Visit to a brand that sells table toys online. They want a small machine that serves table tennis balls to one child practising alone: a mini ping pong ball launcher for the end of a table. They expect 100,000 a year.

**Play**
- 40 mm balls of 2.7 g, at least twelve in one load.
- One ball per shot, every 3 to 6 s on fresh cells or a lead. Two balls at once is what gets such toys sent back.
- No spin. The ball clears a 152.5 mm net standing 0.4 to 0.9 m ahead and lands 1 to 2 m away.
- One switch, nothing to set.

**Size and parcel**
- At most 340 mm tall, on a 190 mm square of table.
- At most 650 g, loaded and with cells.
- It comes apart by hand, with no packed piece over 200 mm long, and survives a 1 m drop in its carton.
- When a piece that the buyer fits breaks, they want to post that piece alone instead of taking the toy back.

**Power and safety**
- 6 V from standard household cells, about 1 W running, ten hours a set.
- It also runs from their stock 5 V lead: 5.5 x 2.1 mm barrel plug, centre positive. The lead must never charge the cells.
- Cells can be reached only with a tool, and the fastener stays with the toy.
- Jammed and left switched on, it must protect itself, and work again once cleared.
- Toy safety rules apply. Children will put fingers in it.

**Cost and maker**
- Aim for 6 dollars ex works, without cells and balls.
- The maker is a plastic toy moulder with hand assembly. Its tool room accepts no more than two side slides in a mould, and the line wants one screwdriver bit for every screw.

## Design

## What the shot and the queue ask for

A ball leaving at 4.6 m/s and 24° from 64 mm up would fly about 1.7 m without air drag, and I estimate 1.5 m with it. It carries ½ × 0.0027 kg × 4.6² = 0.029 J. Launching is a small job; feeding exactly one ball is the hard one.

Twelve balls in a straight tube stand 480 mm high, which breaks the 340 mm limit before there is any machine below.

| Question | Options | Choice |
|---|---|---|
| Storing balls | Straight tube: too tall. Open hopper: balls bridge, so it needs a stirrer | Spiral track, fed by gravity |
| Launching | Two spinning wheels: two motors or a cross drive, plus a feeder. One wheel: spin | Sprung hammer, cocked by a cam |
| Feeding | One finger: the second ball follows the first | Two-finger rocker |
| Track | One piece: overlaps itself after a turn and traps the mould | Half turns that stack |

The price settles the hammer: one motor cocks it and works the feed, with no controller.

## A tower that fits the carton

The balls roll at 43.5 mm radius round a 38.6 mm column. Each turn drops 75 mm, a slope of atan(75 / 273) = 15°. The channel is 43.4 mm wide.

Three identical half-turn troughs, a top section and a funnel make the track. One trough mould serves all three places and the spare-parts post. Tapered spigots, 0.08 mm larger than their bores, are pushed home by hand.

The column stands 21.5 mm behind the housing's axis. This puts the drop hole 22 mm ahead of that axis, with room behind it for the drive.

## One ball down, the next held back

A ball waits with its centre at 100.5 mm, on the lower finger and against a lip in front. The seat is 36.5 mm lower. As the rocker turns 13.5°, the lower finger draws back 12 mm and the upper one comes in from the front under the second ball.

The gate is fully open at 218° of the cam, and the hammer goes at 259°. Even at the motor's free speed of 9,100 rpm, 90°/s at the cam, that leaves 0.46 s, against 0.09 s for a free fall of 36.5 mm. The gate starts to shut at 262°, so nothing hangs over the seat during the shot.

## Hammer, spring and stop

The main spring pulls 3.1 N at rest and 8 N cocked. Once the tail has slipped off the cam, and before the nose meets the ball, it gives about 0.05 J, 1.7 times the ball's energy, which leaves room for friction, the striker's own motion and the impact.

The nose is aimed at 28°, above the wanted flight, because it turns down while it touches the ball. The port's upper edge passes a ball only up to about 28.6°, so the aim cannot go higher.

A shot without a ball ends on a rubber pad. Ribs under the gear case carry that blow into the cell bay's front wall.

## Slowing a small motor to one shot in five seconds

- **Need:** the cocked spring puts 8 N × 20 mm = 0.16 N m on the striker. Its tail meets the cam 30 mm out, so the force is 5.3 N; at 20 mm on the cam that is 0.11 N m.
- **Ratio:** four stages of 36:10 and one of 47:13 give 607:1. Three equal stages would need three wheels of about 85 teeth, 42 mm across even at module 0.5; here only the last wheel is large, at 47 mm, and the other four are 18 mm.
- **Available:** 1 mN m × 607 × 0.6 = 0.36 N m, three times the need.
- **Stall:** about 0.7 N m at the cam means 0.7 / 3.6 / 0.009 m / 0.9 = 24 N on the last fine wheel's teeth, with a tenth lost in the last mesh. That wheel is 5.4 mm wide; the other fine wheels are 3 mm.

The compound gears alternate on two steel pins, and three of the four are the same piece. All four pins are pressed into the left case half, so one moulding sets every gear centre.

## Pieces and how they are made

At 100,000 a year every plastic piece earns a steel mould.

| Pieces | Material | Process and what it asks |
|---|---|---|
| Base, door, lid, funnel | ABS | Moulded, no slides |
| Shell | ABS | Moulded; two slides, for port and rear recesses |
| Troughs, top section | ABS | Moulded; the parting follows the helix, no slides |
| Chamber | ABS | Moulded; one slide for the gate's window |
| Chamber cover, case halves, slider | ABS | Moulded; steel reaches through windows to form the case halves' hooks |
| Pinion, compound gears, last gear, striker, gate | Acetal | Moulded; low friction on pins and cams |
| Cam gear | PA6 | Moulded; unlike the acetal that rubs on it |
| Two springs | Spring steel | Coiled |
| Cell contacts | 301 stainless spring steel, full hard | Stamped and folded from 0.2 mm strip |
| Stop pad | NBR | Die-cut |
| Socket board | FR4 | Etched |

Bought: a 130-size motor, thermal cut-out, slide switch, barrel socket, connectors, pins and screws, and the fuses, capacitor and diode, which are not drawn. All twenty screws are 2.6 mm with a cross recess.

## Cells, lead and a jammed motor

Four AA cells give 6 V. At 0.16 A, about 2 Ah lasts 12 h; AAA cells hold roughly half and would miss ten hours.

The socket's break contact disconnects the cells when a plug enters. Resettable 0.35 A fuses answer a short. A stalled motor takes only 0.5 A, which may not trip them, so a cut-out glued to the can opens at 65 °C and resets itself.

Wires are 26 AWG; those from the cells and the motor are clipped to the outside of the gear case, away from the gears. Three plugs join them to the board.

## Building it and opening it again

1. Press the pins into the left case half, snap in the motor and press on its pinion.
2. Drop in pad, three compound gears, striker with spring, last gear, cam gear and switch, all from one side. Close with four screws.
3. Push the contacts into the base. Screw down the gear case, then the chamber and its cover.
4. Fit gate, gate spring and board, and plug in the leads.
5. Lower the shell and drive four screws up through the base. Push in the slider, then screw on the lid.
6. Fit cells and door. The buyer stacks the track.

The slider goes in after the shell because its fork reaches into the switch's pocket. For repair it must come out before the shell lifts, and its square barbs may not survive that, so a repair kit must hold a new slider.

## Verdict against the brief

| Target | Verdict |
|---|---|
| Twelve balls | Met: 12 in the spiral and 2 below, with room for a fifteenth on the seat |
| One ball per shot | To be tested |
| 3 to 6 s | Estimated 4.2 s on fresh cells, 5.1 s on 5 V; to be tested |
| Net, landing, no spin | Estimated to clear the net from 0.3 to 1.1 m away and land at 1.3 to 1.7 m; to be tested |
| One switch, nothing to set | Met |
| 340 mm; 190 mm square | Met: 306 mm; 155 x 169 mm, including the track's overhang |
| 650 g | Estimated 575 g with 14 balls, to be weighed; thin track walls of 1.5 mm help |
| Apart by hand, 200 mm | Length met: the longest is the housing with its post, 178 mm. The pull that parts the spigots is to be measured, as mouldings can vary by more than their 0.08 mm grip |
| Broken piece posted alone | Met: funnel, troughs and top section are held by neither screws nor glue |
| 1 m carton drop | To be tested |
| 6 V, 1 W, ten hours | 0.96 W and 12 h estimated; to be tested |
| Standard cells | Drawn for cells of 49.2 to 50.5 mm; not yet sure for the longest, see below |
| 5 V lead, no charging | Met by the break contact; the socket's centre pin is positive |
| Tool for the cells, fastener stays | Met: captive necked screw, its 2.6 mm thread behind a 2.2 mm hole |
| Jam protection, toy rules | To be tested; the striker's slot is too narrow for a child's test finger, see below |
| Two slides, one bit | Met |
| 6 dollars | Not costed; one motor, no controller and repeated troughs and gears serve it, but prices for parts, moulding and assembly must be added up before release |

Weak spots I accept or must settle (the model has no rubber cap on the nose):

- **Cell contacts.** The bay is 57.4 mm long, and the standard allows cells of 49.2 to 50.5 mm. Tongues that stood out 3.7 mm would leave 50 mm and miss the short ones, so they are formed to stand out 4.5 mm. That leaves 57.4 - 9 = 48.4 mm, and the shortest cell is squeezed by 0.8 mm. Like the coiled springs, the tongues are drawn as fitted, pressed back by a cell. At the plus end the cheeks stop the cell's shoulder 4.8 mm from the wall, so even the shortest pip allowed, 1.0 mm, can press the tongue back by 0.7 mm. A cell put in backwards stays only 0.3 mm clear of it, which the mouldings must hold. The cheeks at the minus end stop a cell's flat end once it has pressed the tongue back by 1.5 mm, at about 800 MPa; full-hard 301 yields at about 965 MPa. That leaves 57.4 - 3 - 4.8 = 49.6 mm between the cheeks, and the longest cell with the shortest pip fills 49.5 mm. Mouldings can vary by more, so the minus cheeks must be cut back a little and the tongue's stress worked out again. The pip of a cell put in backwards passes between those cheeks: the longest cell leaves it 57.4 - 4.8 - 50.5 = 2.1 mm from the wall, so the tongue goes back 2.4 mm, at about 800 × 2.4 / 1.5 = 1,300 MPa, and stays a little bent. Whether it then still reaches the shortest cells is to be tested. The tongue must in any case become longer or thinner, until a cell put in backwards keeps it below yield.
- **No adjuster.** Aim and spring force depend on the mouldings, so the first ones need test shots.
- **No slip clutch.** The teeth carry a stall until the cut-out opens, at about 30 MPa in a root of the last fine wheel; acetal yields at about 65 MPa. A finger that reached through the striker's slot would be held as long between cam and tail, with up to 0.7 / 0.02 = 35 N. The 40 mm balls already rule out children under three, and the test finger for older ones is 8.6 mm thick. A 17 mm slot would let it in, so the slot is 8 mm wide, 8.3 mm where its draft opens it most. The striker is 6 mm wide; the 1 mm on each side covers its end play and tilt, about 0.6 mm together.
- **Open port.** A finger can reach the striker; its blow must be judged under the toy rules. The spring, drawn out by 13.3 mm, puts at most (3.1 + 8) / 2 × 0.0133 = 0.074 J into it, and those rules ask even a projectile for a soft tip only above 0.08 J. Should the blow measure more, the nose needs a rubber cap before release, and speed, aim and spin must be tried again with it. A finger put down the empty funnel can reach the gate, which the cam drives; the force of that pinch has to be worked out and judged too.

design.py (build123d, millimetres) builds the pieces and their assembly, and ends with product, the parts list, where each made piece names the folder of its shop programs. Its other words: bodies: what moves as one, the first standing still; joins: how the copies of a body hold; joints: a tree, each at 0 in the pose drawn; after: joints that move first; holds_by: the pair that keeps a setting, or hand, or load; stops: copies that meet at the end of a range; couples: gears, screws, belts and cables; followers: pushed along until they touch; springs: their two ends; cables: drawn only; order: each copy with the way it comes from, and how far; show: about six seconds of the product at work; comes_out: pulls right out; prop: only held or worked on; yearly: how many are made in a year; spec: the ratings, loads, sizes and flows of such a product; turn: leaves its place by turning; lead: screwed in along its way; drives: what moves each axis; tools: tool points with their payload. Part 1 of 3:

FILE: design.py
"""Mini table tennis ball launcher: a spiral magazine over a cam-cocked spring hammer. The port faces -y."""
import functools
import math

from build123d import *


# ---- General ----
DRAFT, FINE_DRAFT, SHUT_DRAFT = 1, 0.6, 3  # the last on the edges of openings, where steel shuts on steel
CORNER_R, ROOT_R = 0.8, 0.5  # inside corners between walls, and roots of bosses and ribs
BALL_D = 40  # ITTF ball
SCREW_D, SCREW_L, PILOT_D, CLEAR_D, HEAD_ROOM_D, BOSS_D = 2.6, 8, 1.95, 2.9, 5.4, 5.6
SCREW_PITCH, SCREW_FLOOR, SCREW_FLANGE_D = 1.17, 2, 7  # pitch; plastic under each screw head; the flanged screws' heads
LEAD_IN, LOCATOR_D, LOCATOR_H, LOCATOR_PLAY = 0.4, 4.2, 1.6, 0.1  # spigots on screw bosses

# ---- Housing ----
LID_Z, LID_R, TAPER, LID_EDGE = 137, 60, 8, 2.5
WALL, SHELL_WALL, LAP_PLAY = 1.8, 2, 0.15
FLOOR_Z, DISH_R, DISH_ROUND, DISH_INNER_R, DISH_TOP = 4, 77.5, 12, 74.1, 28
SEAM_Z, SEAM_FOUR_WAVES, SEAM_TWO_WAVES = 20.1, 3.6, 2.3
SKIRT_Z, SKIRT_DIP, SKIRT_DIP_RADII = 122.5, 10, (50, 105)
FEET, FOOT_CIRCLE_R, FOOT_D = 5, 64.5, 12.6  # evenly spaced
RIM_RIBS, RIM_RIB_TOP = (22, 55, 125, 158), 23  # degrees to each side of the port
PORT_Z, PORT_W, PORT_H, PORT_EDGE, BEAD_W, BEAD_H = 81, 45, 57, 1, 2.4, 0.6
DECK_Z, DECK_HOLE_D = 127, 56
SHELL_POSTS = [(-45, -24), (45, -24), (-50, 9), (38.5, 36)]  # clear of the motor and of the gate's way in
POST_JOINT_Z, SHELL_POST_D, BASE_POST_D = 66, 7, 8.6
LID_SCREWS = [(0, -54.5), (0, 54.5)]
SWITCH_Z, RECESS_W, RECESS_H, RECESS_Y, RECESS_FLAT, RECESS_SWEEP = 100, 49, 16, 61.5, 30, 2.2
GRIP_RIBS, GRIP_RIB_X, GRIP_RIB_STEP, GRIP_RIB_SIZE = 6, 13, 1.5, (0.7, 10, 0.3)  # at each end of the recess
KNOB_W, KNOB_H, KNOB_PROUD, KNOB_PLAY, OVERTRAVEL = 17, 8.5, 4.5, 0.3, 0.6
PAD_Y, KNOB_WALL, KNOB_BARB, KNOB_BARB_W, KNOB_BARB_L, FORK_T, FORK_H = 59.6, 1.1, 0.55, 6, 2, 1.2, 4
SWITCH_WALL = 1.4  # of its pocket in the gear case
JACK_Z, JACK_RECESS_D, JACK_RECESS_Y, JACK_HOLE_D, JACK_PAD_Y = 63, 14.5, 68.2, 7, 66.9

# ---- Cell bay for four IEC LR6 (AA) cells ----
CELL_D, CELL_L, CELL_PIP, CELL_PITCH, CELL_Z = 14.3, 50.3, 1.2, 14.8, 13.4
BAY_X, BAY_Y, BAY_Z, BAY_WALL, BAY_MIDDLE = 28.7, 30.2, 21, 1.6, 7  # its front wall stands under the striker's stop
DOOR_X, DOOR_FRONT, DOOR_BACK, DOOR_PLAY, NAIL_NOTCH = 32, -30, 50, 0.2, (12, 3.5, 2.8)
DOOR_SCREW, DOOR_CUP_D, DOOR_CUP_H, DOOR_TABS, DOOR_TAB_W = (0, 44), 8.4, 2.4, (-12, 12), 8
DOOR_SCREW_L, DOOR_NECK_L, DOOR_NECK_D, DOOR_HOLE_D = 12, 7, 1.9, 2.2
CREST_X, MINUS_STOP_X, CHEEK_GAP, CHEEK_T, CONTACT_SLOT, SIGN_SIZE = 3.7, 3, 6.6, 1.2, 1.1, (6, 1.2, 0.3)
STRIP_T, CONTACT_LOW, CONTACT_EDGE, FOLD_Z, FOLD_R = 0.2, 7.8, 6.2, 7.2, 0.8
TONGUE_W, TONGUE_LEAN, TONGUE_TIP, TAG_W, TAG_TOP, TAG_HOLE_D, TAG_HOLE_Z = 6, 14, 1.6, 2.6, 27, 1.2, 25.5
BARB, BARB_LEVELS, RIB_LOW, CONTACT_CORNER = 0.3, (12, 16.5), 10.2, 0.12
TONGUE_FREE, TONGUE_FREE_LEAN = 4.5, 21  # reach and lean as formed; CREST_X and TONGUE_LEAN are those under a cell

# ---- Spiral ----
COLUMN_Y, HUB_R, HUB_H, TOP_HUB_H, TROUGHS, POST_Z = 21.5, 19.3, 37.5, 23, 3, 169.5
KEY_W, KEY_H = 5.5, 6
HUB_BORE_R, SPIGOT_H, SPIGOT_GRIP = 17.45, 8, 0.08  # the spigot is so much larger than the bore
JOINT_TURN = -150  # the plane of the trough joints, from +x
PATH_R, CHANNEL_R, TROUGH_WALL, FLANGE_R, RIM_Z, RIM_DROP = 43.5, 21.7, 1.5, 26.3, 1, 0.8
WINDOW_REACH, KEEL_W, RIB_W, RIB_ANGLES, WINDOW_CORNER = 20, 10, 7.5, (48, 90, 132), 2
LAND_REACH, LAND_DROP = 19.1, 12  # from the channel's centre to the blunt upper edge of each window
TOP_TURN, TOP_SPAN, TOP_PITCH, TOP_RIB_ANGLE = 60, 105, 84, 42
RIM_PEG_R, PEG_D, PEG_AHEAD, LUG_L, LUG_T, LUG_ROOT = 69.1, 2.2, 2.7, 5.2, 2.7, 3.5
DROP_Y = COLUMN_Y - PATH_R
FUNNEL_BORE_R, FUNNEL_TAPER, FUNNEL_DEPTH, FUNNEL_RIB_D, FUNNEL_RIB_TURN = 21.8, 2.2, 6, 5, -120
FUNNEL_PITCH, FUNNEL_LEAN, FUNNEL_LIP = 125, (0.014, -0.016), ((1.5, -1), 27.5)
FUNNEL_RIM = [(-64, 170.6), (-30, 168), (30, 179)]  # x, z
FUNNEL_PIP_Z, FUNNEL_PIP_D, FUNNEL_PIP_H = 157, 1.5, 0.2
FIRST_BALL, BALL_STEP, SPIRAL_BALLS = -16.5, 52.55, 7  # the queue, in degrees from the funnel's joint
CREST_TURN, CREST_R, CREST_LOBES = -132, 67.2, [(0, 1, 8), (-6.5, -1.5, 7.5), (6.5, -1.5, 7.5)]

# ---- Chamber ----
SEAT_Z, LAUNCH_ANGLE, FLOOR_SLOPE, SLOT_RAMP = 64, 24, 17.5, (0.8, 32)
CHAMBER_R, CHAMBER_WALL, CHAMBER_AXIS_Z, CHAMBER_TOP, APRON_H = 22, 1.6, 62.5, 91, 3
SLOT_W, SLOT_TOP, SLOT_FRONT, RAIL_X, RAIL_T, RAIL_TOP, RAIL_SLOPE = 8, 66, -44, 8.8, 1.5, 55, 11  # the slot keeps out a child's test finger, 8.6 thick
TAB_Y, TAB_L, COVER_T, COVER_W = -42, 7, 2, 3.8
COLLAR_R, COLLAR_TOP, COLLAR_NOTCH, LIP_END, LIP_TOP = 21.6, 124, (-36, 102), (-6.5, 106), 110
CHAMBER_LEGS, LEG_Z, LEG_D = [(-27.8, -50), (27.8, -50), (-23.5, -7.2)], 34, 8.4
COVER_SCREWS = [(-27, -24), (27, -24)]
GUIDE_ROUND = 1.5  # at the end of the cover's edge that guides the gate

# ---- Drive: places are (y, z), levels are x ----
# Teeth: module, number, profile shift and addendum. With all play in bores and seats taken up, the contact ratio stays above 1.05.
PINION, WHEEL, FINE_CENTRES = (0.5, 10, 0.4, 1.3), (0.5, 36, 0.1, 1.05), 11.7
LAST_PINION, CAM_WHEEL, COARSE_CENTRES = (1, 13, 0.3, 1.15), (1, 47, -0.1, 0.9), 30.2
DEDENDUM, BACKLASH, PRESSURE_ANGLE = 1.25, 0.15, 20
STAGE_X, STAGE_STEP, WHEEL_W, LAST_WHEEL_SPAN, STACK_PLAY = -12.5, 5.5, 3, (-1.4, 4), 0.15
GEAR_HUB, GEAR_HUB_D, GEAR_RECESS_R, GEAR_WEB_Z, GEAR_PLAY = 0.6, 3.8, 6.8, 1.2, 0.08
GEAR_PIN, PIVOT_PIN, PIN_GRIP, PIN_LAND, PIN_CONE = (2, 40), (3, 32), 0.03, 6, 0.6  # pressed in the left half, a slip fit in the right
GEAR_PIN_PLAY, CAM_PIN_PLAY, PIVOT_PIN_PLAY, EAR_PLAY = 0.1, 0.2, 0.3, 0.3  # in the right half: the further from the fine gears, the more room for unlike shrinkage
RUN_PLAY, END_PLAY = 0.2, 0.2
CASE_LEFT, CASE_SPLIT, CASE_RIGHT, CASE_WALL, EAR_D = -15, 4, 20.5, 1.6, 6.6
CASE_OUTLINE = [(-38, 22.9), (36, 22.9), (50.4, 39), (50.4, 62), (40, 76), (40, 108), (33, 116), (20, 116), (4, 95), (4, 68), (-3, 50), (-12, 40), (-38, 38)]
CASE_MOUTH = [(-32, 34), (-8, 34), (12, 60), (12, 93), (-32, 93)]
CASE_EARS = {(-40.9, 30.5): 0, (45.4, 29): 138, (47.5, 70.7): 217, (9.7, 107.3): -37}  # each screw, and the way from it to the wall
CASE_FEET, CASE_FOOT_Z = [(-21.5, -27), (-21.5, 43.5), (27, 41.5)], 36  # x, y
PIVOT, CAM_DISTANCE, CAM_BEARING, TRAIN_BEARINGS = (-13, 30), 42, 30, (85, 110, 65)
CAM_X, CAM_W, CAM_WEB, LOBE_X, GATE_CAM_X = 9.5, 5, 2.2, 4.6, 19.6
LOBE_REACH, LOBE_NOSE_R, LOBE_HUB_R, CAM_PHASE = 17.5, 2.5, 5.5, 320
GATE_CAM_R, STUD_BEARING, GATE_TIMING = 7, -78, (135, 218, 262, 304)  # the lobe lets the striker go at 259
NOSE_D, NOSE_T, ARM_W, ARM_T, WEB_T, HUB_D, HUB_SPAN = 7, 3.2, 6, 2, 2.4, 7, (-5, 8.9)
NOSE_AIM, NOSE_LIFT = LAUNCH_ANGLE + 4, 2.5
OVERRUN, STRIKER_SWING, TAIL_L, TAIL_T, TAIL_ANGLE, TOE_L, TOE_T = 11, 42, 30, 3.2, 46, 14, 2.8
PAD_SIZE, PAD_CENTRE, PAD_GRIP, ANVIL_RIBS = (16, 8, 5), -23.5, 0.4, (-3.6, 0, 3.6)
SPRING_X, SPRING_ARM, SPRING_ANGLE, SPRING_ANCHOR, SPRING_POST_D = -9.3, 20, 38, (8.5, 84), 3.4
SPRING_WIRE, SPRING_OD, SPRING_COILS, SPRING_FREE, EYE_PLAY = 0.75, 7, 35, 39, 0.08
EYE_SEAT_W, HOOK_REACH, HOOK_W, HOOK_T, STRIKER_HOOK_WAY = 1.2, 1.3, 1.8, 1.4, -60
GATE_X, GATE_T, GATE_ARM_W, GATE_HUB, GATE_SWING, GATE_JOURNAL_D, STUD_D = 28.6, 2.8, 9, 3, 13.5, 5.4, 4
HELD_Z, FINGER_Z, FINGER_T, FINGER_BACK, FINGER_END, FINGER_ROOM = 100.5, 81.5, 3.2, 2, -6, 1.2
UPPER_AT, UPPER_T, UPPER_BACK, GATE_ELBOW = (-45, 113.5), 2.4, 3, (-13, 102)
GATE_SPRING_X, GATE_SPRING_ENDS, GATE_POST_D = 35.2, [(12, 38), (12, 69)], 3.2
GATE_SPRING_WIRE, GATE_SPRING_OD, GATE_SPRING_COILS, GATE_SPRING_FREE = 0.5, 5.4, 28, 24
MOTOR_D, MOTOR_FLATS, MOTOR_L, MOTOR_CAP, MOTOR_BOSS_D, MOTOR_BOSS_H, MOTOR_SHAFT_L = 20.1, 15.1, 25, 5, 6.15, 1.7, 9.4  # size 130
MOTOR_TAG_X, MOTOR_TAG_L, MOTOR_COLLAR_H, MOTOR_HOOK_W, MOTOR_HOOK_REACH, MOTOR_PLAY = 6.6, 3, 10, 6, 1.7, 0.3
MOTOR_SHAFT_D, PINION_BORE, PINION_BORE_L, PINION_W = 2, 1.95, 6.5, 7.5
CUT_OUT_SIZE, CUT_OUT_FROM, CUT_OUT_TAG_X = (5.4, 2.4, 13.5), 5, 1.4

# ---- Socket board and wiring ----
BOARD_T, BOARD_FRONT, BOARD_BACK, BOARD_TAB = 1.6, 50.9, 65, (53, 63.5)
JACK_PIN_Y = 52.7  # takes a 12 mm long barrel through the wall
WIRE_D, CLIP_H, CLIP_DEEP, CASE_CLIPS = 1.1, 7, 4, {"cells": (33, 58), "motor": (35, 75)}
HEADERS = {"cells": (-11.5, 55), "switch": (10.8, 55), "motor": (16.8, 55)}  # JST PH, 2 mm pitch
HEADER_SIZE, HEADER_PITCH, PLUG_TOP = (4.5, 5.9, 6), 2, 8

# ---- Slide switch ----
SLIDE_SWITCH_L = 12.7  # body length along the travel
SLIDE_SWITCH_W = 6.9  # body width
SLIDE_SWITCH_H = 8  # body height, along the lever
SLIDE_SWITCH_TURN = 0  # 0: lever up from the board, 90: lever level with the board
SLIDE_SWITCH_MID = 4.0  # height of the body's middle above the board
SLIDE_SWITCH_LEVER = 4  # how far the lever stands out
SLIDE_SWITCH_LEVER_X = 4  # lever size along the travel
SLIDE_SWITCH_LEVER_Y = 3  # lever size across
SLIDE_SWITCH_TRAVEL = 4  # travel from one position to the next
SLIDE_SWITCH_WAYS = 2  # positions
SLIDE_SWITCH_PINS = [[-4.7, 0], [0, 0], [4.7, 0]]  # pins' places on the board, x and y
SLIDE_SWITCH_PEGS = []  # x of the frame's solder legs, if it has them
SLIDE_SWITCH_PIN = 1.2  # pin width

# ---- DC socket for a 5.5 x 2.1 barrel plug ----
DC_SOCKET_PIN = 2.0  # centre pin
DC_SOCKET_MOUTH = 6.4  # opening for the plug
DC_SOCKET_WIDE = 9  # body width
DC_SOCKET_HIGH = 11  # height of the front block
DC_SOCKET_BLOCK = 3.5  # length of the front block
DC_SOCKET_LEN = 14.5  # body length
DC_SOCKET_FRONT = 13.7  # from the origin to the front face
DC_SOCKET_AXIS = 6.5  # the plug's axis above the board
DC_SOCKET_DEEP = 9.5  # depth that the plug enters
DC_SOCKET_SLEEVE = 6  # from the origin forward to the sleeve's terminal
DC_SOCKET_SIDE = [4.7, 3]  # the switch's terminal: sideways, forward
DC_SOCKET_TAB = [2.4, 0.4, 3.5]  # terminals: width, thickness, length below the board


def tan(degrees):
    return math.tan(math.radians(degrees))


def polar(radius, degrees, start=(0, 0)):
    return (start[0] + radius * math.cos(math.radians(degrees)), start[1] + radius * math.sin(math.radians(degrees)))


def bearing(a, b):
    return math.degrees(math.atan2(b[1] - a[1], b[0] - a[0]))


def seen_from(origin, point):
    return (point[0] - origin[0], point[1] - origin[1])


def swung(point, degrees):
    """Where a point of the gate lies when it is so far open."""
    return polar(math.dist(GATE_PIVOT, point), bearing(GATE_PIVOT, point) - degrees, GATE_PIVOT)


def skin(z):
    """Radius of the housing's cone."""
    return LID_R + (LID_Z - z) * tan(TAPER)


PITCH = 2 * HUB_H
BOWL_Z = RIM_Z + RIM_DROP
KEEL_Z = BOWL_Z - CHANNEL_R - TROUGH_WALL
JOINT_LUGS = [(RIM_PEG_R, 2.4, RIM_Z - 2.2), (PATH_R, 3.5, KEEL_Z - 0.3)]  # radius, half width, level
BAY_ROOF = BAY_Z + BAY_WALL
BAY_FRONT, BAY_BACK = BAY_MIDDLE - BAY_Y, BAY_MIDDLE + BAY_Y
CELL_YS = [BAY_MIDDLE + (k - 1.5) * CELL_PITCH for k in range(4)]
CELLS = list(zip(CELL_YS, (-1, 1, -1, 1)))  # each cell's y, and the way along x that its plus points
PLUS_X = BAY_X - CREST_X + 0.05
DOOR_SCREW_Z = FLOOR_Z + DOOR_CUP_H
DOOR_BOSS_TOP = DOOR_SCREW_Z + DOOR_SCREW_L + 2.6
CASE_FLOOR = CASE_OUTLINE[0][1]
CAM_AT = polar(CAM_DISTANCE, CAM_BEARING, PIVOT)
PIN_B = polar(COARSE_CENTRES, TRAIN_BEARINGS[0], CAM_AT)
PIN_A = polar(FINE_CENTRES, TRAIN_BEARINGS[1], PIN_B)
MOTOR_AT = polar(FINE_CENTRES, TRAIN_BEARINGS[2], PIN_A)
MOTOR_TURN = TRAIN_BEARINGS[2] - 90
CASE_FRONT = min(y for y, z in CASE_OUTLINE if z > CHAMBER_TOP)
LEFT_FACE, RIGHT_FACE = CASE_LEFT - CASE_WALL, CASE_RIGHT + CASE_WALL
PINION_X = LEFT_FACE + MOTOR_SHAFT_L - PINION_BORE_L
GATE_PIVOT = PIVOT
STUD_AT = polar(GATE_CAM_R + STUD_D / 2, STUD_BEARING, CAM_AT)
LIP_Y = DROP_Y - COLLAR_R - (COLLAR_NOTCH[1] - CHAMBER_TOP) * tan(FINE_DRAFT)
HELD_AT = (LIP_Y + math.sqrt((BALL_D / 2) ** 2 - (COLLAR_NOTCH[1] - HELD_Z) ** 2) + 0.02, HELD_Z)
NEXT_AT = (1.6, DROP_Y + 0.3, HELD_Z + BALL_D - 0.05)  # the second ball lies on it, in the funnel's tube
FINGER_AT = (HELD_AT[0] + math.sqrt(((BALL_D + FINGER_T) / 2 + 0.04) ** 2 - (HELD_Z - FINGER_Z) ** 2), FINGER_Z)
SPRING_KEEPER_X = SPRING_X + EYE_SEAT_W / 2
SPRING_POST = polar(SPRING_ARM, SPRING_ANGLE, PIVOT)
BOARD_Z = JACK_Z - DC_SOCKET_AXIS - BOARD_T
BOARD_EAR = (BOARD_Z - 5, BOARD_Z + BOARD_T + 5)
SLIDER_Y = PAD_Y - LAP_PLAY
SWITCH_Y = SLIDER_Y - 0.5 - SLIDE_SWITCH_LEVER  # the face that its lever stands on
CASE_FOOT_TOP = CASE_FOOT_Z + SCREW_FLOOR
EAR_TOP = CASE_SPLIT + LOCATOR_H + 0.2 + CASE_WALL
PAD_TOP = PIVOT[1] - 0.2
GATE_BOSS_END = GATE_X + GATE_T + GATE_HUB + END_PLAY
STACK_X, LAST_GEAR_END = STAGE_X - GEAR_HUB - STACK_PLAY, CAM_X + CAM_W + 1
# Pins: place, size, level of the left end, the faces of the left and right bosses, and the play in the right one
PINS = [
    (PIN_A, GEAR_PIN, -22, STACK_X, STAGE_X - GEAR_HUB + 4 * STAGE_STEP, GEAR_PIN_PLAY),
    (PIN_B, GEAR_PIN, -20, STACK_X + STAGE_STEP, LAST_GEAR_END + STACK_PLAY, GEAR_PIN_PLAY),
    (CAM_AT, PIVOT_PIN, -8.5, LOBE_X - END_PLAY, GATE_CAM_X + END_PLAY, CAM_PIN_PLAY),
    (PIVOT, PIVOT_PIN, -12.5, HUB_SPAN[0] - END_PLAY, HUB_SPAN[1] + END_PLAY, PIVOT_PIN_PLAY),
]


# ---- Drafted features ----
def peg(at, root, tip, tip_d, draft=FINE_DRAFT):
    """A round boss or core pin along z, narrowing from its root to its tip."""
    way, high = math.copysign(1, tip - root), abs(tip - root)
    plane = Plane((*at, root), x_dir=(1, 0, 0), z_dir=(0, 0, way))
    return Solid.make_cone(tip_d / 2 + high * tan(draft), tip_d / 2, high, plane) if draft else Solid.make_cylinder(tip_d / 2, high, plane)


def chamfered_peg(at, root, tip, tip_d, lead=LEAD_IN):
    """A peg with a lead-in at its tip."""
    r, way = tip_d / 2, math.copysign(1, tip - root)
    return Pos(*at) * turned([(0, root), (r + abs(tip - root) * tan(FINE_DRAFT), root), (r, tip - way * lead), (r - lead, tip), (0, tip)])


def bore(at, mouth, bottom, d, lead=LEAD_IN, land=None):
    """A hole along z with a lead-in at its mouth; it is plain throughout, or drafted down to a plain land."""
    way, deep = math.copysign(1, bottom - mouth), abs(bottom - mouth)
    drafted_l = deep - lead - land if land else 0
    r = d / 2 + drafted_l * tan(FINE_DRAFT)
    step = [(d / 2, bottom - way * land)] if land else []
    return Pos(*at) * turned([(0, mouth), (r + lead, mouth), (r, mouth + way * lead), *step, (d / 2, bottom), (0, bottom)])


def drafted(outline, root, tip, draft=FINE_DRAFT):
    """An outline at the level of its root, narrowing toward its tip."""
    face = outline.face()
    solid = Solid.extrude_taper(face, (0, 0, abs(tip - root)), draft) if draft else Solid.extrude(face, (0, 0, abs(tip - root)))
    return Pos(0, 0, root) * (solid if tip > root else solid.mirror(Plane.XY))


def rounded(solid, level, radius=CORNER_R):
    """With a radius on its edges at that level."""
    return solid.fillet(radius, solid.edges().filter_by_position(Axis.Z, level - 0.01, level + 0.01))


def coved(solid, root, radius=ROOT_R):
    """With a radius round its root, where it stands on a wall."""
    wall = block((-200, 200), (-200, 200), root, root + math.copysign(1, root - solid.center().Z), 0)
    both = wall + solid
    foot = both.faces().filter_by_position(Axis.Z, root - 0.01, root + 0.01).sort_by(SortBy.AREA)[-1].inner_wires()[0]
    return both.fillet(radius, foot.edges()) - wall


def polygon(points):
    """A face that looks up."""
    area = sum(a[0] * b[1] - b[0] * a[1] for a, b in zip(points, [*points[1:], points[0]]))
    return Face(Wire.make_polygon([(*p, 0) for p in (points if area > 0 else points[::-1])]))


def block(xs, ys, root, tip, draft=FINE_DRAFT):
    (x0, x1), (y0, y1) = sorted(xs), sorted(ys)
    return drafted(polygon([(x0, y0), (x1, y0), (x1, y1), (x0, y1)]), root, tip, draft)


def bar(a, b, width):
    """The outline of a round-ended bar between two points."""
    with BuildSketch() as outline:
        with Locations(((a[0] + b[0]) / 2, (a[1] + b[1]) / 2)):
            SlotCenterToCenter(math.dist(a, b), width, rotation=bearing(a, b))
    return outline.sketch


def turned(points):
    """A profile of (r, z) revolved about z."""
    return Solid.revolve(Plane.XZ * polygon(points), 360, Axis.Z)


def across(face, reach=120):
    """A profile in the xz plane, run through along y."""
    return Solid.extrude(Pos(0, -reach, 0) * face, (0, 2 * reach, 0))


def wire_clip(at, root, tip):
    """A forked post that pinches two wires, which run along x."""
    (x, y), bottom = at, tip + math.copysign(CLIP_DEEP, root - tip)
    slot = block((x - 3, x + 3), (y - WIRE_D / 2, y + WIRE_D / 2), tip, bottom)
    grow = abs(tip - root) * tan(FINE_DRAFT)
    return coved(block((x - 1.1 - grow, x + 1.1 + grow), (y - 2 - grow, y + 2 + grow), root, tip), root) - slot


def cone(inset, low, high):
    return turned([(0, low), (skin(low) - inset, low), (skin(high) - inset, high), (0, high)])


def beside_seam(reach):
    """All that lies above (reach > 0) or below the wavy seam of shell and base."""
    rings = []
    for radius in (68, 100):
        points = [(*polar(radius, a), SEAM_Z + SEAM_FOUR_WAVES * math.cos(math.radians(4 * a)) + SEAM_TWO_WAVES * math.cos(math.radians(2 * a))) for a in range(45, 405, 9)]
        rings.append(Edge.make_spline(points, periodic=True, parameters=list(range(len(points) + 1))))
    return Solid.extrude(Face.make_surface_from_curves(*rings), (0, 0, reach))


def below_skirt(drop=0):
    """All that lies under the lid's edge, which dips at the front and at the rear."""
    level, inner, outer = SKIRT_Z - drop, *SKIRT_DIP_RADII
    slope = math.degrees(math.acos(1 - SKIRT_DIP / (inner + outer)))
    x, z = polar(inner, slope - 90, (0, level - SKIRT_DIP + inner))
    end = polar(inner + outer, slope - 90)[0]
    with BuildSketch(Plane.XZ) as profile:
        with BuildLine():
            ThreePointArc((-x, z), (0, level - SKIRT_DIP), (x, z))
            for side in (-1, 1):
                TangentArc((side * end, level), (side * x, z), tangent=(-side, 0))
            Polyline((end, level), (105, level), (105, -20), (-105, -20), (-105, level), (-end, level))
        make_face()
    return across(profile.sketch.face())


# ---- Base and door ----
def contact_seats():
    """Each contact's place (its back on the end wall, x into the bay) and its number of tongues."""
    bridges = [Location((BAY_X, BAY_MIDDLE + y, 0), (0, 0, 180)) for y in (-CELL_PITCH, CELL_PITCH)] + [Location((-BAY_X, BAY_MIDDLE, 0))]
    return [(seat, 2) for seat in bridges] + [(Location((-BAY_X, y, 0)), 1) for y in CELL_YS[::3]]


def contact_half_width(tongues):
    return (tongues - 1) * CELL_PITCH / 2 + CONTACT_EDGE


def contact_ribs():
    """Each contact slides into two grooved ribs, and each tongue lies between two cheeks.
    At a plus end the cheeks stand out beyond the free tongue, so that only the cell's pip reaches it; at a minus end they stop a cell's flat end before the tongue yields, but not the pip of a cell put in backwards."""
    ribs, slot, lip, gap = [], CONTACT_SLOT, CONTACT_SLOT + 1, CHEEK_GAP / 2
    for seat, tongues in contact_seats():
        half, inner = contact_half_width(tongues) - 0.02, tongue_places(tongues)[-1] + gap
        corners = [(-0.5, half), (slot, half), (slot, inner), (lip, inner), (lip, half + 1.5), (-0.5, half + 1.5)]
        ribs += [seat * drafted(polygon([(x, side * y) for x, y in corners]), BAY_Z, RIB_LOW) for side in (-1, 1)]
        ribs += [seat * block((slot, lip), (gap - CELL_PITCH / 2, CELL_PITCH / 2 - gap), BAY_Z, RIB_LOW)] * (tongues == 2)
    for y, plus in CELLS:
        for end, face in ((plus, BAY_X - PLUS_X + CELL_PIP - 0.02), (-plus, MINUS_STOP_X)):
            ramp = across(Plane.XZ * polygon([(lip, RIB_LOW), (face + 1, RIB_LOW), (face + 1, RIB_LOW + face + 1 - lip)]))
            cheeks = [block((slot, face), (side * gap, side * (gap + CHEEK_T)), BAY_Z, RIB_LOW) - ramp for side in (-1, 1)]
            ribs += [Location((end * BAY_X, y, 0), (0, 0, 90 + 90 * end)) * cheek for cheek in cheeks]
    return ribs


def polarity_signs():
    """Sunk in the bay's roof, at each end of each cell."""
    long, wide, deep = SIGN_SIZE
    stroke = block((-long / 2, long / 2), (-wide / 2, wide / 2), BAY_Z, BAY_Z + deep, 0)
    return [Location((end * BAY_X / 2, y, 0), (0, 0, turn)) * stroke for y, plus in CELLS for end, turn in ((plus, 0), (plus, 90), (-plus, 90))]


def anvil():
    """The gear case rests on it under the stop pad, so that a shot without a ball goes straight into the bay's front wall."""
    front, back = PAD_CENTRE - PAD_SIZE[1] / 2 - 0.5, PAD_CENTRE + PAD_SIZE[1] / 2
    ribs = [block((x - 0.75, x + 0.75), (front, BAY_FRONT - BAY_WALL / 2), FLOOR_Z + WALL, CASE_FLOOR) for x in ANVIL_RIBS]
    return [*ribs, block((-PAD_SIZE[0] / 2, PAD_SIZE[0] / 2), (BAY_FRONT - BAY_WALL + 0.3, back), BAY_ROOF, CASE_FLOOR, 0)]


def bay_tie(at, width, reach):
    """The plan of a rib from a place on the bay's front or back wall, with a radius on each side of its root."""
    with BuildSketch() as plan:
        Rectangle(width, reach, align=(Align.CENTER, Align.MIN))
        Rectangle(width + 2 * CORNER_R + 0.4, BAY_WALL / 2, align=(Align.CENTER, Align.MAX))
        fillet(plan.vertices().sort_by_distance((0, 0, 0))[:2], CORNER_R)
    return Location((*at, 0), (0, 0, 180 * (at[1] < BAY_MIDDLE))) * plan.sketch


def boss_ties():
    """Join the bosses that touch the bay's walls fully to them."""
    walls = (BAY_FRONT - BAY_WALL, BAY_BACK + BAY_WALL)
    return [drafted(bay_tie((x, wall), BOSS_D - 0.8, abs(y - wall)), FLOOR_Z + 2 * WALL, BAY_ROOF) for x, y in CASE_FEET for wall in walls if abs(y - wall) < BOSS_D / 2]


def nail_notch(grow):
    wide, long, deep = NAIL_NOTCH
    return block((-wide / 2 - grow, wide / 2 + grow), (DOOR_BACK - 1 - grow, DOOR_BACK + long + grow), FLOOR_Z, FLOOR_Z + deep + grow, DRAFT)


def make_base():
    """A dish on five feet, with the cell bay in it."""
    floor_top, frame_top, round_z = FLOOR_Z + WALL, FLOOR_Z + 2 * WALL, FLOOR_Z + DISH_ROUND
    feet = [polar(FOOT_CIRCLE_R, k * 360 / FEET) for k in range(FEET)]
    frame, lean = DOOR_PLAY + BAY_WALL, (BAY_Z - floor_top) * tan(FINE_DRAFT)
    inside_shell = turned([(0, 0), (66, 0), (74.5, 9), (skin(round_z) - SHELL_WALL - LAP_PLAY, round_z), (skin(DISH_TOP) - SHELL_WALL - LAP_PLAY, DISH_TOP), (0, DISH_TOP)])
    rib = block((70.5, 76), (-0.7, 0.7), floor_top + 1, RIM_RIB_TOP) & inside_shell
    bay = block((-BAY_X - lean, BAY_X + lean), (BAY_FRONT, BAY_BACK), floor_top, BAY_Z)
    _, bay_uprights, bay_roof = bay.edges().group_by(Axis.Z)
    with BuildPart() as base:
        with BuildSketch(Plane.XZ):
            with BuildLine():
                Line((0, FLOOR_Z), (DISH_R - DISH_ROUND, FLOOR_Z))
                RadiusArc((DISH_R - DISH_ROUND, FLOOR_Z), (DISH_R, round_z), -DISH_ROUND)
                Polyline((DISH_R, round_z), (DISH_R - (DISH_TOP - round_z) * tan(TAPER / 2), DISH_TOP), (DISH_INNER_R + 0.3, DISH_TOP), (DISH_INNER_R, round_z - 5))
                RadiusArc((DISH_INNER_R, round_z - 5), (DISH_R - DISH_ROUND, floor_top), DISH_ROUND - WALL)
                Polyline((DISH_R - DISH_ROUND, floor_top), (0, floor_top), (0, FLOOR_Z))
            make_face()
        revolve(axis=Axis.Z)
        add([peg(at, floor_top - 0.1, 0, FOOT_D, 3) for at in feet])
        fillet(base.edges().group_by(Axis.Z)[0], 0.8)
        add([beside_seam(20), *[rounded(peg(at, floor_top + 2, WALL, FOOT_D - 2 * WALL, 3), WALL) for at in feet]], mode=Mode.SUBTRACT)
        add([  # rim ribs, door frame, cell bay and posts
            *[Rot(0, 0, side * a - 90) * rib for a in RIM_RIBS for side in (-1, 1)],
            coved(block((-DOOR_X - frame, DOOR_X + frame), (DOOR_FRONT - frame, DOOR_BACK + frame), floor_top, frame_top), floor_top, CORNER_R),
            coved(block((-BAY_X - BAY_WALL - lean, BAY_X + BAY_WALL + lean), (BAY_FRONT - BAY_WALL, BAY_BACK + BAY_WALL), frame_top, BAY_ROOF), frame_top, CORNER_R),
            *anvil(),
            *boss_ties(),
            nail_notch(WALL),
            peg(DOOR_SCREW, floor_top, floor_top + DOOR_CUP_H + WALL, DOOR_CUP_D + 2 * WALL),
            coved(peg(DOOR_SCREW, frame_top + DOOR_CUP_H, DOOR_BOSS_TOP, BOSS_D), frame_top + DOOR_CUP_H),
            *[coved(peg(at, floor_top, POST_JOINT_Z, BASE_POST_D), floor_top, CORNER_R) for at in SHELL_POSTS],
            *[coved(chamfered_peg(at, boss_root(at), LEG_Z, BOSS_D + 0.4), boss_root(at)) for at in CHAMBER_LEGS],
            *[coved(peg(at, frame_top, CASE_FOOT_Z, BOSS_D + 0.4), frame_top) for at in CASE_FEET],
            *[chamfered_peg(at, CASE_FOOT_Z, CASE_FOOT_Z + LOCATOR_H, LOCATOR_D) for at in CASE_FEET],
        ])
        add([  # their hollows and holes
            block((-DOOR_X - DOOR_PLAY, DOOR_X + DOOR_PLAY), (DOOR_FRONT - DOOR_PLAY, DOOR_BACK + DOOR_PLAY), FLOOR_Z, floor_top, 0),
            bay.fillet(CORNER_R, [*bay_uprights, *bay_roof.filter_by(Axis.X)]),  # at its ends the contacts stop in the roof's corners, between ribs
            nail_notch(0),
            *door_tab_windows(),
            *[seat * block((0, CONTACT_SLOT), (-TAG_W / 2 - 0.4, TAG_W / 2 + 0.4), BAY_Z, BAY_ROOF, 0) for seat, tongues in contact_seats() if tongues == 1],
            peg(DOOR_SCREW, floor_top, floor_top + DOOR_CUP_H, DOOR_CUP_D + 2 * DOOR_PLAY, 0),
            peg(DOOR_SCREW, floor_top, DOOR_SCREW_Z + DOOR_NECK_L, CLEAR_D),  # the captive screw's thread runs free here
            peg(DOOR_SCREW, DOOR_SCREW_Z + DOOR_NECK_L, DOOR_BOSS_TOP - 1.5, PILOT_D),
            *[peg(at, FLOOR_Z, POST_JOINT_Z - SCREW_FLOOR, HEAD_ROOM_D) for at in SHELL_POSTS],
            *[peg(at, POST_JOINT_Z - SCREW_FLOOR, POST_JOINT_Z, CLEAR_D, 0) for at in SHELL_POSTS],
            *[peg(at, top + LOCATOR_H, top - SCREW_L, PILOT_D) for at, top in base_bosses()],
            *[peg(at, boss_root(at) - 2, top - SCREW_L - 1.5, PILOT_D + 0.8) for at, top in base_bosses()],
        ], mode=Mode.SUBTRACT)
        dividers = [coved(block((-BAY_X + 8, BAY_X - 8), (y - 0.6, y + 0.6), BAY_Z, CELL_Z + 3.2), BAY_Z) for y in (BAY_MIDDLE - CELL_PITCH, BAY_MIDDLE, BAY_MIDDLE + CELL_PITCH)]
        add([*contact_ribs(), *dividers])
        add(polarity_signs(), mode=Mode.SUBTRACT)
    return base.part


def door_tab_windows():
    return [block((x - DOOR_TAB_W / 2 - 0.3, x + DOOR_TAB_W / 2 + 0.3), (DOOR_FRONT - 3, BAY_FRONT - BAY_WALL), FLOOR_Z + WALL, FLOOR_Z + 2 * WALL + CORNER_R, 0) for x in DOOR_TABS]


def base_bosses():
    """Place and top of the bosses that carry gear case and chamber."""
    return [(at, LEG_Z) for at in CHAMBER_LEGS] + [(at, CASE_FOOT_Z) for at in CASE_FEET]


def boss_root(at):
    return BAY_ROOF if BAY_FRONT < at[1] < BAY_BACK else FLOOR_Z + WALL


def make_door():
    top = FLOOR_Z + WALL
    with BuildPart() as door:
        add(block((-DOOR_X, DOOR_X), (DOOR_FRONT, DOOR_BACK), top, FLOOR_Z, DRAFT))
        add(peg(DOOR_SCREW, top, top + DOOR_CUP_H, DOOR_CUP_D - 0.1, DRAFT))
        add(peg(DOOR_SCREW, FLOOR_Z, FLOOR_Z + DOOR_CUP_H, HEAD_ROOM_D, DRAFT), mode=Mode.SUBTRACT)
        add(peg(DOOR_SCREW, FLOOR_Z, top + DOOR_CUP_H, DOOR_HOLE_D, 0), mode=Mode.SUBTRACT)  # smaller than the screw's thread, so the screw stays with the door
        for x in DOOR_TABS:
            sides = (x - DOOR_TAB_W / 2, x + DOOR_TAB_W / 2)
            add(block(sides, (DOOR_FRONT, DOOR_FRONT + 1.6), top, top + WALL, 0))
            add(block(sides, (DOOR_FRONT - 2.2, DOOR_FRONT), top + 0.25, top + WALL, 0))
        add([block((x - 0.6, x + 0.6), (BAY_FRONT + 1, BAY_BACK - 1), top, CELL_Z - CELL_D / 2) for x in (-15, 15)])  # carry the cells
    return door.part


def tongue_line():
    """Where a tongue leaves its fold, and its crest on the cell's pole; both on the strip's middle."""
    start = polar(FOLD_R + STRIP_T / 2, -TONGUE_LEAN, (FOLD_R + STRIP_T, FOLD_Z))
    crest_x = CREST_X - STRIP_T / 2
    return start, (crest_x, start[1] + (crest_x - start[0]) / tan(TONGUE_LEAN))


def contact_outline(tongues):
    """Across and up: two barbs on each edge bite into the ribs, and an end contact has a solder tag."""
    half = contact_half_width(tongues)
    barbs = [point for z in BARB_LEVELS for point in ((half - BARB, z), (half + BARB, z), (half + BARB, z + 0.4), (half - BARB, z + 2.4))]
    edge = [(half - BARB, CONTACT_LOW), *barbs, (half - BARB, BAY_Z)]
    edge += [(TAG_W / 2, BAY_Z), (TAG_W / 2, TAG_TOP)] * (tongues == 1)
    return edge + [(-y, z) for y, z in edge[::-1]]


def tongue_places(tongues):
    return [(k - (tongues - 1) / 2) * CELL_PITCH for k in range(tongues)]


def contact(tongues):
    """A back plate whose lower edge is folded up into spring tongues, drawn as fitted: a cell presses them back from TONGUE_FREE."""
    start, crest = tongue_line()
    root = (STRIP_T / 2, FOLD_Z)
    with BuildPart() as strip:
        with BuildSketch(Plane.YZ) as blank:
            Polygon(*contact_outline(tongues), align=None)
            fillet(blank.vertices(), CONTACT_CORNER)
            if tongues == 1:
                with Locations((0, TAG_HOLE_Z)):
                    Circle(TAG_HOLE_D / 2, mode=Mode.SUBTRACT)
        extrude(amount=STRIP_T)
        with BuildSketch(Plane.XZ, mode=Mode.PRIVATE) as leaf:
            with BuildLine():
                Line((STRIP_T / 2, CONTACT_LOW), root)
                TangentArc(root, start, tangent=(0, -1))
                FilletPolyline(start, crest, polar(TONGUE_TIP, 90 + TONGUE_LEAN, crest), radius=FOLD_R + STRIP_T / 2)
            trace(line_width=STRIP_T)
        add([Pos(0, y, 0) * across(leaf.sketch.face(), TONGUE_W / 2) for y in tongue_places(tongues)])
    return strip.part


def make_bridge_contact():
    return contact(2)


def make_end_contact():
    return contact(1)


# ---- Shell and lid ----
def recess_plan(y):
    """All outside the switch recess's floor: flat in the middle, swept back at both ends."""
    flat, end = RECESS_FLAT / 2, RECESS_W / 2 + 3
    sweep = RECESS_SWEEP * ((end - flat) / (RECESS_W / 2 - flat)) ** 2
    with BuildSketch() as plan:
        with BuildLine():
            Line((-flat, y), (flat, y))
            TangentArc((flat, y), (end, y - sweep), tangent=(1, 0))
            TangentArc((-flat, y), (-end, y - sweep), tangent=(-1, 0))
            Polyline((end, y - sweep), (end, 80), (-end, 80), (-end, y - sweep))
        make_face()
    return plan.sketch


def window(width, height, z, start, end, draft=0):
    """A round-ended opening along y."""
    with BuildSketch() as outline:
        if width == height:
            Circle(width / 2)
        else:
            SlotOverall(max(width, height), min(width, height), rotation=90 * (height > width))
    return Location((0, 0, z), (-90, 0, 0)) * drafted(outline.sketch, start, end, draft)


def switch_recess():
    """With fine ribs across its floor at both ends."""
    wide, long, high = GRIP_RIB_SIZE
    places = [side * (GRIP_RIB_X + k * GRIP_RIB_STEP) for side in (-1, 1) for k in range(GRIP_RIBS)]
    over_ribs = drafted(recess_plan(RECESS_Y + high), 80, 120, 0)
    with BuildPart() as recess:
        add(window(RECESS_W + 2, RECESS_H + 2, SWITCH_Z, 68, 57, 10) & drafted(recess_plan(RECESS_Y), 80, 120, 0))
        add([Pos(x, 0, 0) * window(wide, long, SWITCH_Z, 57, 63) - over_ribs for x in places], mode=Mode.SUBTRACT)
    return recess.part


def port_bead():
    """The rolled rim round the port."""
    with BuildPart() as bead:
        add(cone(-BEAD_H, 40, 120) & window(PORT_W + 2 * BEAD_W, PORT_H + 2 * BEAD_W, PORT_Z, -52, -80))
        fillet(bead.faces().filter_by(GeomType.CONE).edges(), PORT_EDGE)
    return bead.part

@functools.cache
def shell_outside():
    """The shell's outer shape, solid, and running on below the seam."""
    with BuildPart() as outside:
        add(cone(0, 10, DECK_Z) & below_skirt())
        add(rounded(cone(WALL + LAP_PLAY, 100, DECK_Z), DECK_Z, CORNER_R + WALL))  # neck under the lid
        add(port_bead())
        add(window(PORT_W, PORT_H, PORT_Z, -80, -50), mode=Mode.SUBTRACT)
        fillet([e for e in outside.edges(Select.LAST) if e.geom_type != GeomType.LINE and e.center().Y < -55], PORT_EDGE)
        add(switch_recess(), mode=Mode.SUBTRACT)
        add(window(KNOB_W + SLIDE_SWITCH_TRAVEL + 2 * OVERTRAVEL, KNOB_H + KNOB_PLAY, SWITCH_Z, 70, PAD_Y - 2), mode=Mode.SUBTRACT)
        add(window(JACK_RECESS_D + 2, JACK_RECESS_D + 2, JACK_Z, 73, JACK_RECESS_Y, 20), mode=Mode.SUBTRACT)
        add(window(JACK_HOLE_D, JACK_HOLE_D, JACK_Z, 73, JACK_PAD_Y - 2), mode=Mode.SUBTRACT)
        add(peg((0, DROP_Y), DECK_Z + 1, DECK_Z - 3, DECK_HOLE_D, 0), mode=Mode.SUBTRACT)
        add([peg(at, DECK_Z, POST_JOINT_Z + SCREW_L + 2.5, SHELL_POST_D - 2.8) for at in SHELL_POSTS], mode=Mode.SUBTRACT)
        add([peg(at, DECK_Z, DECK_Z - SCREW_L - 1, PILOT_D) for at in LID_SCREWS], mode=Mode.SUBTRACT)
    return outside.part


@functools.cache
def shell_inside():
    """The room in the shell, round its posts and pads."""
    under = DECK_Z - WALL
    with BuildPart() as room:
        add(cone(SHELL_WALL, 0, under) & below_skirt(SHELL_WALL))
        add(rounded(cone(SHELL_WALL + WALL - 0.2, 100, under), under))
        add(drafted(recess_plan(PAD_Y - 0.2), under, SWITCH_Z - RECESS_H / 2 - 2.5), mode=Mode.SUBTRACT)
        add(block((-10, 10), (JACK_PAD_Y - 0.15, 80), JACK_Z + 18, JACK_Z - JACK_RECESS_D / 2 - 1.5), mode=Mode.SUBTRACT)
        add([coved(peg(at, under, POST_JOINT_Z, SHELL_POST_D), under) for at in SHELL_POSTS], mode=Mode.SUBTRACT)
        add([peg(at, under, DECK_Z - SCREW_L - 2.5, BOSS_D - 0.8) for at in LID_SCREWS], mode=Mode.SUBTRACT)
        add([block((-0.8, 0.8), (y, y * 1.12), under, DECK_Z - SCREW_L) for x, y in LID_SCREWS], mode=Mode.SUBTRACT)
        add([peg(at, POST_JOINT_Z, POST_JOINT_Z + SCREW_L + 1, PILOT_D) for at in SHELL_POSTS])
    return room.part


def make_shell():
    with BuildPart() as shell:
        add(shell_outside())
        add(shell_inside(), mode=Mode.SUBTRACT)
        add(beside_seam(-30), mode=Mode.SUBTRACT)
    return shell.part


def spigot(top):
    """The shoulder and tapered spigot on which the next hub is pushed, and the throat through them."""
    outer, inner = HUB_BORE_R + SPIGOT_GRIP / 2, HUB_BORE_R - TROUGH_WALL
    lean, land = SPIGOT_H * tan(DRAFT), SPIGOT_H - 1.2
    profile = [(0, top - 1), (outer, top - 1), (outer, top), (outer - land * tan(DRAFT), top + land), (outer - lean - 0.5, top + SPIGOT_H), (0, top + SPIGOT_H)]
    return turned(profile), peg((0, 0), top - 3, top + SPIGOT_H, 2 * inner - 2 * lean, DRAFT)


def hub_key(top):
    return block((HUB_BORE_R - 1, HUB_R + 1), (-KEY_W / 2, KEY_W / 2), top - 1, top + KEY_H, 2)


def hub_bore(bottom, top):
    return peg((0, 0), bottom, top, 2 * (HUB_BORE_R - (top - bottom) * tan(DRAFT)), DRAFT)


def funnel_tube(grow, top, bottom):
    """The funnel's tube, measured from its bore; it flares most on the side away from the column."""
    rings = [Pos(FUNNEL_LEAN[0] * (z - LID_Z), DROP_Y + FUNNEL_LEAN[1] * (z - LID_Z), z) * Wire.make_circle(FUNNEL_BORE_R + grow + (z - LID_Z) * tan(FUNNEL_TAPER)) for z in (bottom, top)]
    return Solid.make_loft(rings, ruled=True)


def funnel_ribs(grow, top, bottom):
    return [peg(polar(FUNNEL_BORE_R + TROUGH_WALL + 0.3, FUNNEL_RIB_TURN + a, (0, DROP_Y)), top, bottom, FUNNEL_RIB_D - 0.6 + 2 * grow) for a in (0, 180)]


def make_lid():
    """With the post for the spiral and the socket for the funnel."""
    under, seat = LID_Z - WALL, LID_Z - FUNNEL_DEPTH
    column = Location((0, COLUMN_Y, 0), (0, 0, JOINT_TURN + 180))
    with BuildPart() as lid:
        add(cone(0, 105, LID_Z))
        fillet(lid.edges().group_by(Axis.Z)[-1], LID_EDGE)
        add(rounded(cone(WALL, 100, under), under), mode=Mode.SUBTRACT)
        add(below_skirt(), mode=Mode.SUBTRACT)
        post = peg((0, 0), LID_Z, POST_Z + KEY_H, 2 * HUB_R - 0.9)
        ring, throat = spigot(POST_Z)
        add(column * coved(post & (peg((0, 0), LID_Z, POST_Z, 3 * HUB_R, 0) + hub_key(POST_Z)), LID_Z))
        add(column * ring)
        add(coved(funnel_tube(2 * TROUGH_WALL, under, seat - TROUGH_WALL) + funnel_ribs(WALL, under, seat - TROUGH_WALL), under, CORNER_R))  # socket
        add([drafted(bar(at, (0, at[1] * 1.1), HEAD_ROOM_D + 2.8), under, DECK_Z) & cone(WALL / 2, DECK_Z, under) for at in LID_SCREWS])
        add([column * hub_bore(under, POST_Z - WALL), column * throat], mode=Mode.SUBTRACT)
        add([funnel_tube(TROUGH_WALL + LAP_PLAY, LID_Z, seat), *funnel_ribs(2 * LAP_PLAY, LID_Z, seat)], mode=Mode.SUBTRACT)
        add(funnel_tube(0, LID_Z, seat - TROUGH_WALL), mode=Mode.SUBTRACT)
        add([peg(at, LID_Z, DECK_Z + SCREW_FLOOR, HEAD_ROOM_D - 0.2) for at in LID_SCREWS], mode=Mode.SUBTRACT)
        add([peg(at, LID_Z, DECK_Z, CLEAR_D, 0) for at in LID_SCREWS], mode=Mode.SUBTRACT)
    return lid.part


def make_slider():
    """Along z from the faces of its two barbs. It is pushed in from outside: the barbs catch behind the wall, and the fork takes the switch's lever."""
    top, half = RECESS_Y - PAD_Y + KNOB_PROUD, KNOB_H / 2
    ends = ((KNOB_H - KNOB_W) / 2, 0), ((KNOB_W - KNOB_H) / 2, 0)
    barb = Plane.YZ * polygon([(half - KNOB_WALL, 0), (half + KNOB_BARB, 0), (half + KNOB_BARB, -0.4), (half - 0.2, -KNOB_BARB_L), (half - KNOB_WALL, -KNOB_BARB_L)])
    barb = Solid.extrude(Pos(-KNOB_BARB_W / 2, 0, 0) * barb, (KNOB_BARB_W, 0, 0))
    grip, tip = SLIDE_SWITCH_LEVER_X / 2 + 0.1, SWITCH_Y + 0.4 - SLIDER_Y
    prong = block((grip - 0.1, grip + FORK_T + 0.1), (-FORK_H / 2, FORK_H / 2), top - 1, tip) - across(Plane.XZ * polygon([(grip - 0.3, tip), (grip + 0.6, tip), (grip - 0.3, tip + 1.3)]))
    with BuildPart() as slider:
        add(drafted(bar(*ends, KNOB_H), 0, top, FINE_DRAFT))
        fillet(slider.faces().sort_by(Axis.Z)[-1].edges(), 1)
        add(drafted(bar(*ends, KNOB_H - 2 * KNOB_WALL), 0, top - 1.2), mode=Mode.SUBTRACT)
        add([Rot(0, 0, turn) * part for turn in (0, 180) for part in (barb, prong)])
        add(block((-grip - 0.3, grip + 0.3), (-FORK_T / 2, FORK_T / 2), top - 1, SWITCH_Y + SLIDE_SWITCH_LEVER + 0.1 - SLIDER_Y))  # stops on the lever's end
    return slider.part


# ---- Spiral. A trough starts on +x and climbs clockwise round its hub ----
def helical(section, start, end, pitch=PITCH):
    path = Edge.make_helix(pitch, pitch * (end - start) / 360, PATH_R, lefthand=True)
    return Location((0, 0, pitch * start / 360), (0, 0, -start)) * Solid.sweep(section.face(), path, is_frenet=True)


def band(inner, outer, low, high):
    return Plane.XZ * polygon([(inner, low), (outer, low), (outer, high), (inner, high)])


def channel(radius, axis, level, top):
    """A section that is round below its centre and opens by its draft above."""
    left, right = polar(radius, 180 + DRAFT, (axis, level)), polar(radius, -DRAFT, (axis, level))
    lean = (top - left[1]) * tan(DRAFT)
    with BuildSketch(Plane.XZ) as section:
        with BuildLine():
            ThreePointArc(left, (axis, level - radius), right)
            Polyline(right, (right[0] + lean, top), (left[0] - lean, top), left)
        make_face()
    return section.sketch.face()


def joint_pegs():
    """Pads and pegs under the low end of a trough."""
    out = []
    for r, half, level in JOINT_LUGS:
        out += [block((r - half - (r > PATH_R), r + half), (-LUG_L, 0), level, level + 4.5, 0), peg((r, -PEG_AHEAD), level + 1, level - LUG_T, PEG_D - 0.3, 3)]
    return out


def joint_lugs():
    """The eyes that take those pegs; they belong to the piece below."""
    out = []
    for r, half, level in JOINT_LUGS:
        eye = block((r - half + 0.2 * (r > PATH_R), r + half), (-LUG_L, 0), level - LUG_T, level - 0.05, 0) - peg((r, -PEG_AHEAD), level, level - LUG_T, PEG_D + RUN_PLAY, 0)
        out.append((eye, block((r - half - (r > PATH_R), r + half), (0, LUG_ROOT), level - LUG_T, level + 3, 0)))
    return out


def hub_parting(mean, swing, high_side):
    """The slanted plane on which a hub's two drafts meet."""
    rise = Vector(*polar(HUB_R, high_side), swing)
    return Plane((0, 0, mean), x_dir=rise, z_dir=rise.cross(Vector(*polar(1, high_side + 90), 0)))


TROUGH_PARTING, TOP_PARTING = (RIM_Z - 1 + HUB_H / 2, 16.5, 180), (10, 12, -135)


def hub_skin(parting):
    mean, swing, high_side = parting
    ends = [Wire.make_circle(HUB_R - 0.45, Plane((0, 0, mean + way * 33), x_dir=(*polar(1, high_side), 0))) for way in (-1, 1)]
    ridge = Wire([Edge.make_ellipse(math.hypot(HUB_R, swing), HUB_R, hub_parting(*parting))])
    return Solid.make_loft([ends[0], ridge, ends[1]], ruled=True)


def hub_notch():
    return block((-HUB_R - 1, -HUB_BORE_R + 1), (-KEY_W / 2 - 0.2, KEY_W / 2 + 0.2), -1, KEY_H + 0.3, 2)


@functools.cache
def trough_hub():
    ring, throat = spigot(HUB_H)
    with BuildPart() as hub:
        add(hub_skin(TROUGH_PARTING) & (peg((0, 0), 0, HUB_H, 3 * HUB_R, 0) + hub_key(HUB_H)))
        add(ring)
        add([hub_bore(0, HUB_H - WALL), throat, hub_notch()], mode=Mode.SUBTRACT)
    return hub.part


def next_hubs():
    """Room for the hubs below and above."""
    return [peg((0, 0), root, tip, 2 * HUB_R + 0.4, 0) for root, tip in ((0, -30), (HUB_H, HUB_H + 10))]


def path_plan(reach, turn):
    """All within that reach of the balls' path."""
    with BuildSketch() as plan:
        SlotArc(Edge.make_three_point_arc(*[(*polar(PATH_R, -a), 0) for a in (0, turn / 2, turn)]), 2 * reach)
    return plan.sketch


def window_cutters(plan, pitch, turn, span):
    """The steel that rises through each window. It steps in under the steep wall, so that this ends in a land 0.75 wide."""
    out, lands = [], helical(band(HUB_R, PATH_R + FLANGE_R, BOWL_Z - LAND_DROP, 20), 0, span, pitch) - drafted(path_plan(LAND_REACH, turn), -20, 70, 0)
    for face in plan.faces():
        level = BOWL_Z - CHANNEL_R / 2 - pitch * math.degrees(math.atan2(face.center().Y, face.center().X)) / 360
        out.append(drafted(face, level - 22, level + 16) - lands)
    return out


@functools.cache
def trough_above():
    """All above the trough's running face."""
    with BuildSketch(Plane.XZ) as section:
        add(Plane.XZ.to_local_coords(channel(CHANNEL_R, PATH_R, BOWL_Z, 10)))
        add(Plane.XZ.to_local_coords(band(HUB_R - 1.2, 115, RIM_Z, 70)))
    return helical(section.sketch, 0, 180)


@functools.cache
def trough_outside():
    """Bowl, flanges and lugs, solid, and standing a little above the rim."""
    with BuildSketch(Plane.XZ) as section:
        add(Plane.XZ.to_local_coords(channel(CHANNEL_R + TROUGH_WALL, PATH_R, BOWL_Z, RIM_Z + 2)))
        add(Plane.XZ.to_local_coords(band(PATH_R, PATH_R + FLANGE_R, RIM_Z - TROUGH_WALL, RIM_Z + 2)))
        add(Plane.XZ.to_local_coords(band(HUB_R - 0.9, PATH_R, RIM_Z - 2.5, RIM_Z + 2)))
    with BuildSketch() as plan:
        Circle(PATH_R + WINDOW_REACH + 0.25)
        Circle(PATH_R + KEEL_W / 2, mode=Mode.SUBTRACT)
        Circle(PATH_R - KEEL_W / 2)
        Circle(PATH_R - WINDOW_REACH - 0.25, mode=Mode.SUBTRACT)
        with Locations((0, -RIB_W + 0.5)):
            Rectangle(4 * PATH_R, 4 * PATH_R, align=(Align.CENTER, Align.MIN), mode=Mode.SUBTRACT)
        for a in RIB_ANGLES:
            Rectangle(4 * PATH_R, RIB_W - 0.5, rotation=-a, mode=Mode.SUBTRACT)
        fillet(plan.vertices(), WINDOW_CORNER)
    high_end = Location((0, 0, HUB_H), (0, 0, 180))
    with BuildPart() as outside:
        add(helical(section.sketch, 0, 180))
        add([*window_cutters(plan.sketch, PITCH, 180, 180), *next_hubs()], mode=Mode.SUBTRACT)
        add([*joint_pegs(), *[high_end * part for lug in joint_lugs() for part in lug]])
    return outside.part


def make_trough():
    """Half a turn of slotted channel on its hub."""
    with BuildPart() as trough:
        add(trough_outside())
        add(trough_above(), mode=Mode.SUBTRACT)
        add(trough_hub())
    return trough.part


def top_bowl(radius):
    """The top section's channel, which ends in a ball's shape."""
    stations = [(a, PATH_R, radius) for a in range(0, TOP_TURN, 6)]
    for k in range(13):
        size = max(radius * math.cos(math.radians(k * 7.5)), 0.6)
        ahead = math.asin(math.sqrt(radius**2 - size**2) / PATH_R)
        stations.append((TOP_TURN + math.degrees(ahead), PATH_R * math.cos(ahead), size))
    rings = [Location((0, 0, TOP_PITCH * a / 360), (0, 0, -a)) * Wire.make_circle(size, Plane((r, 0, BOWL_Z), x_dir=(0, 0, 1), z_dir=(0, -1, 0))) for a, r, size in stations]
    return Solid.make_loft(rings)


@functools.cache
def top_above():
    return helical(band(HUB_R - 1.2, 115, RIM_Z, 70), 0, TOP_SPAN, TOP_PITCH) + top_bowl(CHANNEL_R)


@functools.cache
def top_hub():
    with BuildPart() as hub:
        add(hub_skin(TOP_PARTING) & peg((0, 0), 0, TOP_HUB_H, 3 * HUB_R, 0))
        fillet(hub.faces().sort_by(Axis.Z)[-1].edges(), 0.6)
        add([rounded(hub_bore(0, TOP_HUB_H - TROUGH_WALL), TOP_HUB_H - TROUGH_WALL), hub_notch()], mode=Mode.SUBTRACT)
    return hub.part
